Subject: Turning and facing tool holder for CA posts

We supply repair shops and small production shops running lathes of 350 to 500 mm swing. They need a quick-change holder for one square-shank turning or facing tool, fitting their size CA (400 series) posts. Each tool stays in its own holder, so it must come back at its set height. We expect 3,000 a year.

It must take shanks from 12.7 to 25.4 mm square, with the tool projecting from either end. Allow 5 kN of downward cutting force, 25 mm beyond the holder's end, with 2 kN of feed force. Centre height needs at least 30 mm of adjustment, set by hand to 0.05 mm. If the holder slips on the post, the height setting must still carry 5 kN.

The holder's dovetail has 60° flanks and is 60 mm wide at the mouth, 72 mm at the sharp floor corners and 13 mm deep. The post's tongue has small tip lands and runs up to a flat top. Some posts lock by a wedge, others by a piston. We have no standard drawing, so prove these sizes on a real post before the first lot.

Without a tool, keep it within 145 mm long, 50 mm out from the post's face, 135 mm high overall for our racks, and 2.2 kg, as it is changed one-handed. Expect dozens of changes a shift among chips, coolant and oily hands, with ordinary keys and spanners.

We have milling, turning, grinding and sheet-metal work in house, and regular suppliers of castings, forgings, mouldings, springs, heat treatment, finishes and standard hardware.

---

**1. What the cut asks of the holder**

The 5 kN cut acts 25 mm outside the holder's end, so it levers the shank as well as pressing it down. A short tool may be held at one end only, and that is the worst clamping case. The 2 kN feed force must be held by friction where no wall backs the shank. A slip on the post is a separate case: 5 kN then arrives at the height stop.

Dozens of changes a shift make the dovetail a wearing face. This calls for a hard body with ground locating faces.

**2. An open slot, because a closed one is too thick**

A closed window would guard the shank on all sides. But the 13 mm dovetail, an 8 mm web and a 27 mm opening already add up to 48 mm. That leaves 2 mm for a front wall within the 50 mm limit.

The slot is therefore open to the front, 20 mm deep and 27 mm high. The body is 41 mm thick, and a 25.4 mm shank stands 5.4 mm out of its front. The slot runs right through, so a tool can project from either end.

**3. Two pairs of screws**

One screw near each end would leave a short tool free to pivot. Four M12 screws stand at 31 and 55 mm either side of the middle, giving each end its own pair.

- At 25 N m a screw gives about 25 / (0.2 × 0.012) = 10 kN.
- With a short tool in one pair, the cut adds 5 × 59 / 24 = 12.3 kN under the outer screw, making 22.3 kN. The floor under the inner screw keeps 2.7 kN, so the shank does not lift.
- At a friction coefficient of 0.1, two screws hold 0.1 × 20 kN at the floor and the same at the points. That is 4 kN against 2 kN of straight sliding.
- Feed that pulls the tip away from the back wall also twists a short tool. By friction alone the outer screw would have to hold 2 × 59 / 24 = 4.9 kN, but it holds only 0.1 × (10 + 22.3) = 3.2 kN. Such cuts need the shank's tail against the wall, at the holder's middle or beyond. About a tail at the middle, the feed turns the tool with 2 × 90 = 180 N m. The inner screw holds 0.1 × (10 + 2.7) = 1.3 kN, so the pair resists with 3.2 × 55 + 1.3 × 31 = 216 N m. A shorter shank can swing out, so the instructions packed with each holder bar it from such cuts. They ask for at least 65 mm of shank in the slot, half the holder's length, and for its tail to lie against the wall. The brief sets no such limit, so this miss stays open: the buyer has yet to be asked, and a refusal means nearly twice the clamping force, and a thicker web to carry it.

The screw axes lie 10.5 mm from the slot's back wall. This is 2.2 mm inside the front edge of a 12.7 mm shank and 2.2 mm behind the centre of a 25.4 mm one. Moving them back would help the small shank and hurt the large one. The 8.5 mm points do overhang the front edge of the smallest shank.

**4. Lips and web**

The lower lip is 18 mm thick and the upper 20 mm, making the body 65 mm high.

- Lower lip, taking 22 mm of its length at the end screw: 22,300 × 10.5 / (22 × 18² / 6) = about 200 MPa.
- Web behind the slot: 7.7 mm at its thinnest. Suppose its middle 72 mm alone carried the inner pair and the cut. Bending is 25,000 × 14.35 / (72 × 7.7² / 6) = 504 MPa, and tension adds 45 MPa. The 21 mm thick ends share this load in practice.

The body is 42CrMo4 hardened to about 40 HRC, with a yield near 1,000 MPa. The slot's inner corners have a 0.5 mm radius, where local stress is higher, so the lips get a proof test. That doesn't show fatigue from dozens of clampings a shift. The corner stress must be worked out before release, and the web thickened if it is too high.

The upper lip gives every screw at least 13 mm of full thread over the whole shank range.

**5. Height from the top of the post**

One option is an arm over the post with a setting screw through it. To keep the dovetail engaged up to the body's top over 30 mm of travel, the arm must stand 30 mm above the body. With a 10 mm arm and 30 mm of raised screw, the total is 65 + 30 + 10 + 30 = 135 mm before any head or lock nut. That uses up the limit.

Instead, a fixed stud carries a wide nut whose underside overhangs the dovetail and lands on the post. Turning the nut clockwise raises the body. The stud stands 54.1 mm above the body, so the holder is 119 mm high. Taking off the 8 mm nut, a flat 0.3 mm washer and a 10 mm lock nut leaves 35.8 mm of travel.

The thread is M12 × 1.25. A 0.05 mm change is 14° of turn, or 4.5 mm at the nut's 36 mm rim.

**6. Sizing the stop for a slip**

The post's edge is 10 mm behind the stud's axis, so 5 kN bends the stud with 50 N m. At its 10.47 mm root that gives 444 MPa, plus 58 MPa of tension. 42CrMo4 bar at 30 HRC yields at around 750 MPa. An M10 × 1.25 stud would see over 900 MPa.

The nut's flat underside laps the post by 7 mm, and its rim is flush with the body's front. It clears the nearest tool screw by 8 mm.

**7. Keeping the setting**

The lock nut jams against the height nut through a wave washer. The washer gives some drag before the jam, but the jam holds the setting. The stud is tightened to 30 N m, twice the lock nut's 15 N m, and thread lock helps it stay put when the lock nut is undone.

**8. Fitting the post**

The 60° flanks narrow the dovetail from 72 to 60 mm in the first 10.4 mm from its floor. The last 2.6 mm runs straight, so each tip has a land, chamfered 0.8 mm, and no sharp edge. The dovetail's roots are kept to R0.5 to clear the tongue's tips. The middle 48 mm of the floor is relieved by 0.3 mm, leaving a narrow strip at each side to grind. The gap between 10 mm rollers is 72 − 10 × 2.732 = 44.68 mm.

**Making the pieces**

- **Body:** milled from flat bar. A forging or casting would save chips, but the slot, dovetail, lands and threads would still need cutting. The slot and dovetail run right through for the cutters. Threads are tapped before hardening. Grinding comes last, after blackening, to correct the quench's distortion.
- **Height stud:** turned from heat-treated bar, which avoids quenching a slender thread. Its socket is broached, then it is blackened.
- **Height nut:** turned in free-cutting steel, with bearing face and thread cut in one chucking so that they are square.
- **Bought:** four ISO 4028 M12 × 30 dog-point screws, 45H; one DIN 934 M12 × 1.25 lock nut, class 8; one wave washer, 12.5 × 18 × 0.3 mm and 1.1 mm high. The dog points are smaller than the thread's core, so a bruised tip can still be withdrawn.

**Assembly**

1. Wash and oil the body and its four screw threads.
2. Run in the tool screws from above.
3. Degrease the blind hole and stud end, apply thread lock, and tighten the stud onto its seat.
4. Run on the height nut, bearing face down.
5. Add the wave washer and lock nut.
6. Try the holder on a master post and clamp the smallest and largest shanks.

**Check against the brief**

| Target | Verdict |
|---|---|
| 3,000 a year | Suits batch milling and turning; not costed |
| Shanks 12.7 to 25.4 mm, either end | Met; 27 mm opening, 14.3 mm screw stroke from the slot roof |
| 5 kN cut at 25 mm, 2 kN feed | Lower lip and web stay below yield by nominal stress, fatigue not shown; dovetail not worked out, which must be done before release, and the whole body is to be proof tested; feed away from the back wall held by calculation if the shank reaches the holder's middle, missed for shorter ones, with the buyer yet to be asked |
| Height range 30 mm | Met, 35.8 mm |
| Setting to 0.05 mm; return to height | Resolution met; the shift from thread play as the nuts jam, the hand's hold on the height nut, and repeatability to be tested |
| 5 kN on the height stop | About 500 MPa in the stud; the body's 3.7 mm wall between stud and dovetail still needs its own sum; to be tested |
| Length 145 mm | Met, 130 mm |
| 50 mm from post face | Met, 41 mm |
| Height 135 mm | Met, 119 mm |
| Mass 2.2 kg | Met, about 1.9 kg |
| CA post, wedge or piston | To be tested; roller gap and depth are unproved, and a piston's push on the 7.7 mm web is yet to be calculated |
| Frequent changes, chips and coolant | Hard ground faces, black oxide and oil; wear and rust to be tested |
| Ordinary keys and spanners | 6 mm key and 19 mm spanner fit; the height nut is held by hand, and needs spanner flats if it slips |

The dovetail fit is the main risk, and no lot starts before it is proved. The washer is also worked hard: pressed flat, it reaches an estimated 78% of the stress it can spring back from. It is a cheap item to replace from above.

design.py (build123d, millimetres) builds the pieces and their assembly, and ends with product, the parts list, where each made piece names the folder of its shop programs. Its other words: bodies: what moves as one, the first standing still; joins: how the copies of a body hold; joints: a tree, each at 0 in the pose drawn; flexible: thin and springy; stops: copies that meet at the end of a range; order: each copy with the way it comes from, and how far; show: about six seconds of the product at work; bends: pressed aside as the other moves; part_of: the larger machine; yearly: how many are made in a year; spec: the ratings, loads, sizes and flows of such a product; tolerances: datums, sizes and fits that matter, by piece.

FILE: design.py
"""Quick-change turning and facing tool holder, size CA, No. 1."""
from math import cos, radians, sin, sqrt, tan

from build123d import *


# Body: its front face lies at y = 0
LENGTH, THICKNESS, HEIGHT, EDGE = 130, 41, 65, 0.8

# Tool slot, for square shanks of 1/2 to 1 inch
SLOT_FLOOR, SLOT_HEIGHT, SLOT_DEPTH, SLOT_RADIUS = 18, 27, 20, 0.5
SLOT_ROOF = SLOT_FLOOR + SLOT_HEIGHT
SMALLEST_SHANK, LARGEST_SHANK = 12.7, 25.4

# Dovetail, for a CA (400 series) tool post; its width is to the sharp corners of the floor
DOVETAIL_WIDTH, DOVETAIL_MOUTH, DOVETAIL_DEPTH, DOVETAIL_ANGLE = 72, 60, 13, 60
DOVETAIL_RADIUS = 0.5  # the roots are kept this small to clear the tips of the post's tongue
RELIEF_WIDTH, RELIEF_DEPTH = 48, 0.3  # in the middle of the floor
DOVETAIL_FLOOR = THICKNESS - DOVETAIL_DEPTH
FLANK_END = DOVETAIL_FLOOR + (DOVETAIL_WIDTH - DOVETAIL_MOUTH) / 2 * tan(radians(DOVETAIL_ANGLE))
# No standard gives the CA sizes: the gap between two gauge rollers is to be proved on a master post
ROLLER = 10
ROLLER_GAP = DOVETAIL_WIDTH - ROLLER * (1 + 1 / tan(radians(DOVETAIL_ANGLE / 2)))

# Threads: ISO M12 for the tool screws, ISO M12 x 1.25 for the stud and its nuts
THREAD, COARSE, FINE = 12, 1.75, 1.25
COARSE_CORE, FINE_CORE, COUNTERSINK, DRILL_POINT = 10.2, 10.8, 13, 140
POINT_SLOPE = 1 / tan(radians(DRILL_POINT / 2))
SOCKET_FLATS = 6.1  # 6.02 to 6.14 as in ISO 4028, for the 6 mm key of ISO 2936

SCREW_INNER, SCREW_OUTER, SCREW_Y = 31, 55, 9.5
SCREW_PLACES = [(x, SCREW_Y) for x in (-SCREW_OUTER, -SCREW_INNER, SCREW_INNER, SCREW_OUTER)]
SCREW_TOPS = [HEIGHT - sunk for sunk in (2, 2.5, 1.5, 4)]
SCREW_LENGTH, SCREW_CHAMFER, DOG_D, DOG_LENGTH, DOG_RADIUS = 30, 1, 8.5, 6, 0.8
SCREW_SOCKET = 8  # depth

# Height stud: its plain nose passes the tap's lead, and is tightened to 30 N m on the cone that the drill leaves
STUD_Y, STUD_LENGTH, STUD_CHAMFER, SOCKET_MOUTH, CENTRE_ANGLE = 18, 70, 0.8, 7.2, 60
NOSE_D, NOSE_LENGTH, NOSE_FLAT = 10, 4.5, 6
STUD_THREAD_DEPTH, STUD_DRILL_DEPTH = 10.5, 15  # the blind hole's full thread and full diameter
STUD_TAP_DEPTH = STUD_THREAD_DEPTH + 2 * FINE  # with the lead of a bottoming tap
STUD_SOCKET, PILOT_D, PILOT_DEPTH = 8, 6.2, 10  # socket's depth and the chip room under it
SEAT_HEIGHT, NOSE_CHAMFER = (NOSE_D - NOSE_FLAT) / 2 * POINT_SLOPE, (THREAD - NOSE_D) / 2
STUD_PROUD = STUD_LENGTH - STUD_DRILL_DEPTH - (FINE_CORE - NOSE_FLAT) / 2 * POINT_SLOPE

# Height nut: its underside overhangs the dovetail and lands on top of the post
NUT_D, NUT_HEIGHT, NUT_CHAMFER, NUT_GAP = 36, 8, 1, 7.5
KNURL_TEETH, KNURL_DEPTH, KNURL_HELIX = 80, 0.3, 30  # diamond knurl, DIN 82 RGE 1.2
NUT_Z = HEIGHT + NUT_GAP

# Wave washer, lying level on the height nut; its waves are kept low enough to spring back from flat
WASHER_D, WASHER_BORE, WASHER_STRIP, WASHER_HEIGHT, WAVES = 18, 12.5, 0.3, 1.1, 3
WASHER_Z = NUT_Z + NUT_HEIGHT

LOCK_FLATS, LOCK_HEIGHT, LOCK_FACE, LOCK_BEVEL, LOCK_TURN = 19, 10, 18, 30, -8
LOCK_Z = HEIGHT + 29.5

STANDING = (Align.CENTER, Align.CENTER, Align.MIN)
HANGING = (Align.CENTER, Align.CENTER, Align.MAX)


def drill_point(d):
    return d / 2 * POINT_SLOPE


def drilled_hole(d, depth):
    """A blind hole that ends in the drill's point, with its mouth at the origin."""
    with BuildPart(mode=Mode.PRIVATE) as hole:
        with BuildSketch(Plane.XZ):
            Polygon((0, 0), (0, -depth - drill_point(d)), (d / 2, -depth), (d / 2, 0), align=None)
        revolve(axis=Axis.Z)
    return hole.part


def body_plan():
    with BuildSketch(mode=Mode.PRIVATE) as plan:
        Rectangle(LENGTH, THICKNESS, align=(Align.CENTER, Align.MIN))
        side = [(DOVETAIL_WIDTH / 2, DOVETAIL_FLOOR), (DOVETAIL_MOUTH / 2, FLANK_END), (DOVETAIL_MOUTH / 2, THICKNESS)]
        Polygon(*side, *[(-x, y) for x, y in reversed(side)], align=None, mode=Mode.SUBTRACT)
        fillet(plan.vertices().group_by(Axis.Y)[1], DOVETAIL_RADIUS)
        rows = plan.vertices().group_by(Axis.Y)
        chamfer(rows[0] + rows[-1], EDGE)
    return plan.sketch


def make_body():
    with BuildPart() as body:
        extrude(body_plan(), HEIGHT)
        levels = body.edges().group_by(Axis.Z)
        chamfer(levels[0] + levels[-1], EDGE)
        with Locations((0, DOVETAIL_FLOOR, 0)):
            Box(RELIEF_WIDTH, 2 * RELIEF_DEPTH, HEIGHT, align=STANDING, mode=Mode.SUBTRACT)
        with BuildSketch(Plane.YZ) as slot:
            with Locations((0, SLOT_FLOOR)):
                Rectangle(SLOT_DEPTH, SLOT_HEIGHT, align=Align.MIN)
            fillet(slot.vertices().group_by(Axis.X)[-1], SLOT_RADIUS)
        extrude(amount=LENGTH / 2, both=True, mode=Mode.SUBTRACT)
        with Locations((0, 0, HEIGHT)):
            with Locations(*SCREW_PLACES):
                CounterSinkHole(THREAD / 2, COUNTERSINK / 2, HEIGHT - SLOT_ROOF, 90)
            with Locations((0, STUD_Y)):
                CounterSinkHole(THREAD / 2, COUNTERSINK / 2, STUD_TAP_DEPTH, 90)
                add(drilled_hole(FINE_CORE, STUD_DRILL_DEPTH), mode=Mode.SUBTRACT)
    return body.part


def make_height_stud():
    with BuildPart() as stud:
        Cylinder(THREAD / 2, STUD_LENGTH - NOSE_LENGTH, align=HANGING)
        chamfer(stud.edges().sort_by(Axis.Z)[-1], STUD_CHAMFER)
        chamfer(stud.edges().sort_by(Axis.Z)[0], NOSE_CHAMFER)
        Cylinder(NOSE_D / 2, STUD_LENGTH - SEAT_HEIGHT, align=HANGING)
        with Locations((0, 0, -STUD_LENGTH)):
            Cone(NOSE_FLAT / 2, NOSE_D / 2, SEAT_HEIGHT, align=STANDING)
        CounterSinkHole(PILOT_D / 2, SOCKET_MOUTH / 2, PILOT_DEPTH, CENTRE_ANGLE)
        add(drilled_hole(PILOT_D, PILOT_DEPTH), mode=Mode.SUBTRACT)
        with BuildSketch():
            RegularPolygon(SOCKET_FLATS / 2, 6, major_radius=False)
        extrude(amount=-STUD_SOCKET, mode=Mode.SUBTRACT)
    return stud.part


def make_height_nut():
    with BuildPart() as nut:
        Cylinder(NUT_D / 2, NUT_HEIGHT, align=STANDING)
        chamfer(nut.edges().filter_by(GeomType.CIRCLE), NUT_CHAMFER)
        with Locations(*nut.faces().filter_by(Axis.Z)):
            CounterSinkHole(THREAD / 2, COUNTERSINK / 2, NUT_HEIGHT, 90)
        vee = KNURL_DEPTH * sqrt(2)  # the knurl: vee grooves of both hands
        with Locations((0, 0, NUT_HEIGHT / 2)), PolarLocations(NUT_D / 2, KNURL_TEETH):
            for helix in (KNURL_HELIX, -KNURL_HELIX):
                Box(vee, vee, NUT_HEIGHT, rotation=(helix, 0, 45), mode=Mode.SUBTRACT)
    return nut.part


def make_wave_washer():
    rise = (WASHER_HEIGHT - WASHER_STRIP) / 2
    angles = [radians(a) for a in range(0, 360, 10)]
    with BuildPart() as washer:
        with BuildLine() as rims:
            for r in (WASHER_BORE / 2, WASHER_D / 2):
                wave = rise * (2 * r / WASHER_D) ** 2  # lower at the bore, so that both rims bend alike
                Spline([(r * cos(a), r * sin(a), rise - wave * cos(WAVES * a)) for a in angles], periodic=True)
        extrude(Face.make_surface_from_curves(*rims.edges()), WASHER_STRIP, dir=(0, 0, 1))
    return washer.part


def make_lock_nut():
    with BuildPart() as nut:
        with BuildSketch():
            corner = RegularPolygon(LOCK_FLATS / 2, 6, major_radius=False).radius
        extrude(amount=LOCK_HEIGHT)
        bevel = (corner - LOCK_FACE / 2) * tan(radians(LOCK_BEVEL))
        with BuildSketch(Plane.XZ):
            Polygon((0, 0), (LOCK_FACE / 2, 0), (corner, bevel), (corner, LOCK_HEIGHT - bevel),
                    (LOCK_FACE / 2, LOCK_HEIGHT), (0, LOCK_HEIGHT), align=None)
        revolve(axis=Axis.Z, mode=Mode.INTERSECT)
        with Locations((0, 0, LOCK_HEIGHT), Plane.XY.reverse()):
            CounterSinkHole(THREAD / 2, COUNTERSINK / 2, LOCK_HEIGHT, 90)
    return nut.part


def make_tool_screw():
    with BuildPart() as screw:
        Cylinder(THREAD / 2, SCREW_LENGTH - DOG_LENGTH, align=HANGING)
        chamfer(screw.edges().filter_by(GeomType.CIRCLE), SCREW_CHAMFER)
        Cylinder(DOG_D / 2, SCREW_LENGTH, align=HANGING)
        fillet(screw.edges().sort_by(Axis.Z)[0], DOG_RADIUS)
        with BuildSketch():
            RegularPolygon(SOCKET_FLATS / 2, 6, major_radius=False)
        extrude(amount=-SCREW_SOCKET, mode=Mode.SUBTRACT)
    return screw.part


if __name__ == "__main__":
    screw = make_tool_screw()
    assembly = Compound(children=[
        Location((0, 0, 0)) * make_body(),  # Body
        *[Location((x, y, z)) * screw for (x, y), z in zip(SCREW_PLACES, SCREW_TOPS)],  # Tool screw
        Location((0, STUD_Y, HEIGHT + STUD_PROUD)) * make_height_stud(),  # Height stud
        Location((0, STUD_Y, NUT_Z)) * make_height_nut(),  # Height nut
        Location((0, STUD_Y, WASHER_Z)) * make_wave_washer(),  # Wave washer
        Location((0, STUD_Y, LOCK_Z), LOCK_TURN) * make_lock_nut(),  # Lock nut
    ])


def thread(male, pitch, start, end, x=0, y=0):
    return {"male": male, "d": THREAD, "pitch": pitch, "from": [x, y, start], "to": [x, y, end]}


def turn(lift, pitch):
    """The degrees by which a screw or nut is turned to rise by lift."""
    return round(360 * lift / pitch)


def screw_joint(name, x, y, pitch, down, up, **words):
    return {"name": name, "type": "screw", "on": "frame", "moves": name, "at": [x, y, HEIGHT], "axis": UP,
            "pitch": pitch, "range": [turn(-down, pitch), turn(up, pitch)], **words}


def screws_to(shank):
    """The setting of the tool screws at which their points bear on a shank of this size."""
    return {f"screw {n}": turn(SLOT_FLOOR + shank + SCREW_LENGTH - top, COARSE) for n, top in SCREWS}


UP = [0, 0, 1]
SCREWS = list(enumerate(SCREW_TOPS, 1))
LOCK_DOWN = LOCK_Z - WASHER_Z - WASHER_STRIP  # until the washer is flat
LOCK_UP = HEIGHT + STUD_PROUD - LOCK_HEIGHT - LOCK_Z  # until it is flush with the stud's end
FLANK_X, FLANK_Y = (DOVETAIL_WIDTH + DOVETAIL_MOUTH) / 4, (DOVETAIL_FLOOR + FLANK_END) / 2  # the middle of a flank
CUTTING_FORCE, SCREW_FORCE = 5000, 10000  # newtons; a tool screw is tightened to 25 N m
SHOW_SETTING = 5

product = {
    "name": "Quick-change turning and facing tool holder, size CA",
    "yearly": 3000,
    "part_of": "lathe with a CA quick-change tool post",
    "pieces": {
        # The rear lands and the dovetail are ground bright and oiled, and only the rest is black
        "Body": {"folder": "body", "material": "alloy steel 42CrMo4", "finish": "blackened steel",
                 "threads": [*[thread(False, COARSE, HEIGHT, SLOT_ROOF, *place) for place in SCREW_PLACES],
                             thread(False, FINE, HEIGHT, HEIGHT - STUD_THREAD_DEPTH, 0, STUD_Y)]},
        # Made from bar that is sold quenched and tempered: ISO 4028 has no dog-point screw of this pitch and length
        "Height stud": {"folder": "height_stud", "material": "alloy steel 42CrMo4", "finish": "blackened steel",
                        "threads": [thread(True, FINE, 0, NOSE_LENGTH - STUD_LENGTH)]},
        "Height nut": {"folder": "height_nut", "material": "free-cutting steel 11SMnPb30", "finish": "blackened steel",
                       "threads": [thread(False, FINE, 0, NUT_HEIGHT)]},
        "Tool screw": {"bought": "dog-point set screw ISO 4028 M12 x 30, 45H", "material": "alloy steel 42CrMo4",
                       "finish": "blackened steel", "threads": [thread(True, COARSE, 0, DOG_LENGTH - SCREW_LENGTH)]},
        "Wave washer": {"bought": "wave spring washer 12.5 x 18 x 0.3, 1.1 high", "material": "spring steel",
                        "finish": "blackened steel", "flexible": True},
        "Lock nut": {"bought": "hexagon nut DIN 934 M12 x 1.25, class 8", "material": "steel C45",
                     "finish": "zinc steel", "threads": [thread(False, FINE, 0, LOCK_HEIGHT)]},
    },
    # The washer is loose on the stud and need not turn with the height nut
    "bodies": {"frame": ["Body-1", "Height stud-1"], "height": ["Height nut-1", "Wave washer-1"],
               "lock": ["Lock nut-1"], **{f"screw {n}": [f"Tool screw-{n}"] for n, top in SCREWS}},
    "joins": [["Height stud-1", "Body-1", "glue"],  # seated hard, with thread lock on degreased threads
              ["Wave washer-1", "Height nut-1", "rests"]],
    "joints": [
        *[screw_joint(f"screw {n}", *SCREW_PLACES[n - 1], COARSE, top - SCREW_LENGTH - SLOT_FLOOR,
                      HEIGHT + SCREW_LENGTH - top, comes_out=True) for n, top in SCREWS],
        screw_joint("lock", 0, STUD_Y, FINE, LOCK_DOWN + NUT_GAP, LOCK_UP + LOCK_HEIGHT + FINE, comes_out=True,
                    after={"height": turn(-NUT_GAP, FINE)}),
        # The height nut's range is with the lock nut on; with that and the washer off it comes off too
        # It stays set once the lock nut is run down and the two nuts jam through the flat washer
        screw_joint("height", 0, STUD_Y, FINE, NUT_GAP, LOCK_DOWN + LOCK_UP, after={"lock": turn(LOCK_UP, FINE)},
                    holds_by=["Lock nut-1", "Height nut-1"]),
    ],
    "stops": [{"joint": "height", "at": turn(-NUT_GAP, FINE), "between": ["Height nut-1", "Body-1"]},
              *[{"joint": f"screw {n}", "at": screws_to(0)[f"screw {n}"], "between": [f"Tool screw-{n}", "Body-1"]}
                for n, top in SCREWS]],
    "bends": [["Wave washer-1", "Lock nut-1"]],
    "order": [{"put": ["Body-1"]},
              {"put": [f"Tool screw-{n}" for n, top in SCREWS], "from": UP, "travel": 40},
              {"put": ["Height stud-1"], "from": UP, "travel": 20},
              {"put": ["Height nut-1"], "from": UP, "travel": 50},
              {"put": ["Wave washer-1"], "from": UP, "travel": 45},
              {"put": ["Lock nut-1"], "from": UP, "travel": 30}],
    "show": [{"move": screws_to(LARGEST_SHANK), "seconds": 1.5},
             {"move": screws_to(SMALLEST_SHANK), "seconds": 1.5},
             {"move": {"height": turn(-SHOW_SETTING, FINE)}, "seconds": 1.2},
             {"move": {"lock": turn(-SHOW_SETTING - LOCK_DOWN, FINE)}, "seconds": 1.8}],
    "tolerances": {
        "Body": {"general": "ISO 2768-mK",
                 "datums": [[SCREW_OUTER, THICKNESS, HEIGHT / 2], [0, SCREW_Y, SLOT_FLOOR]],
                 "features": [{"at": [side * x, y, HEIGHT / 2], "place": 0.03, "ra": 0.8} for side in (-1, 1)
                              for x, y in ((FLANK_X, FLANK_Y), (DOVETAIL_MOUTH / 2, DOVETAIL_FLOOR))]},
        "Height nut": {"general": "ISO 2768-mK", "datums": [[NUT_D / 3, 0, 0]]}},
    "spec": {"size": [LENGTH, THICKNESS, round(HEIGHT + STUD_PROUD)], "grams": 1900,
             "mates": [["Body-1", "CA holder"]],
             "loads": [{"on": "Body-1", "newtons": CUTTING_FORCE + SCREW_FORCE, "way": [0, 0, -1],
                        "at": [-SCREW_OUTER, SCREW_Y, SLOT_FLOOR]},
                       {"on": "Tool screw-1", "newtons": SCREW_FORCE, "way": UP},
                       # The height stop takes the cut if the holder slips on the post
                       {"on": "Height nut-1", "newtons": CUTTING_FORCE, "way": UP, "at": [0, DOVETAIL_FLOOR, NUT_Z]}]},
}
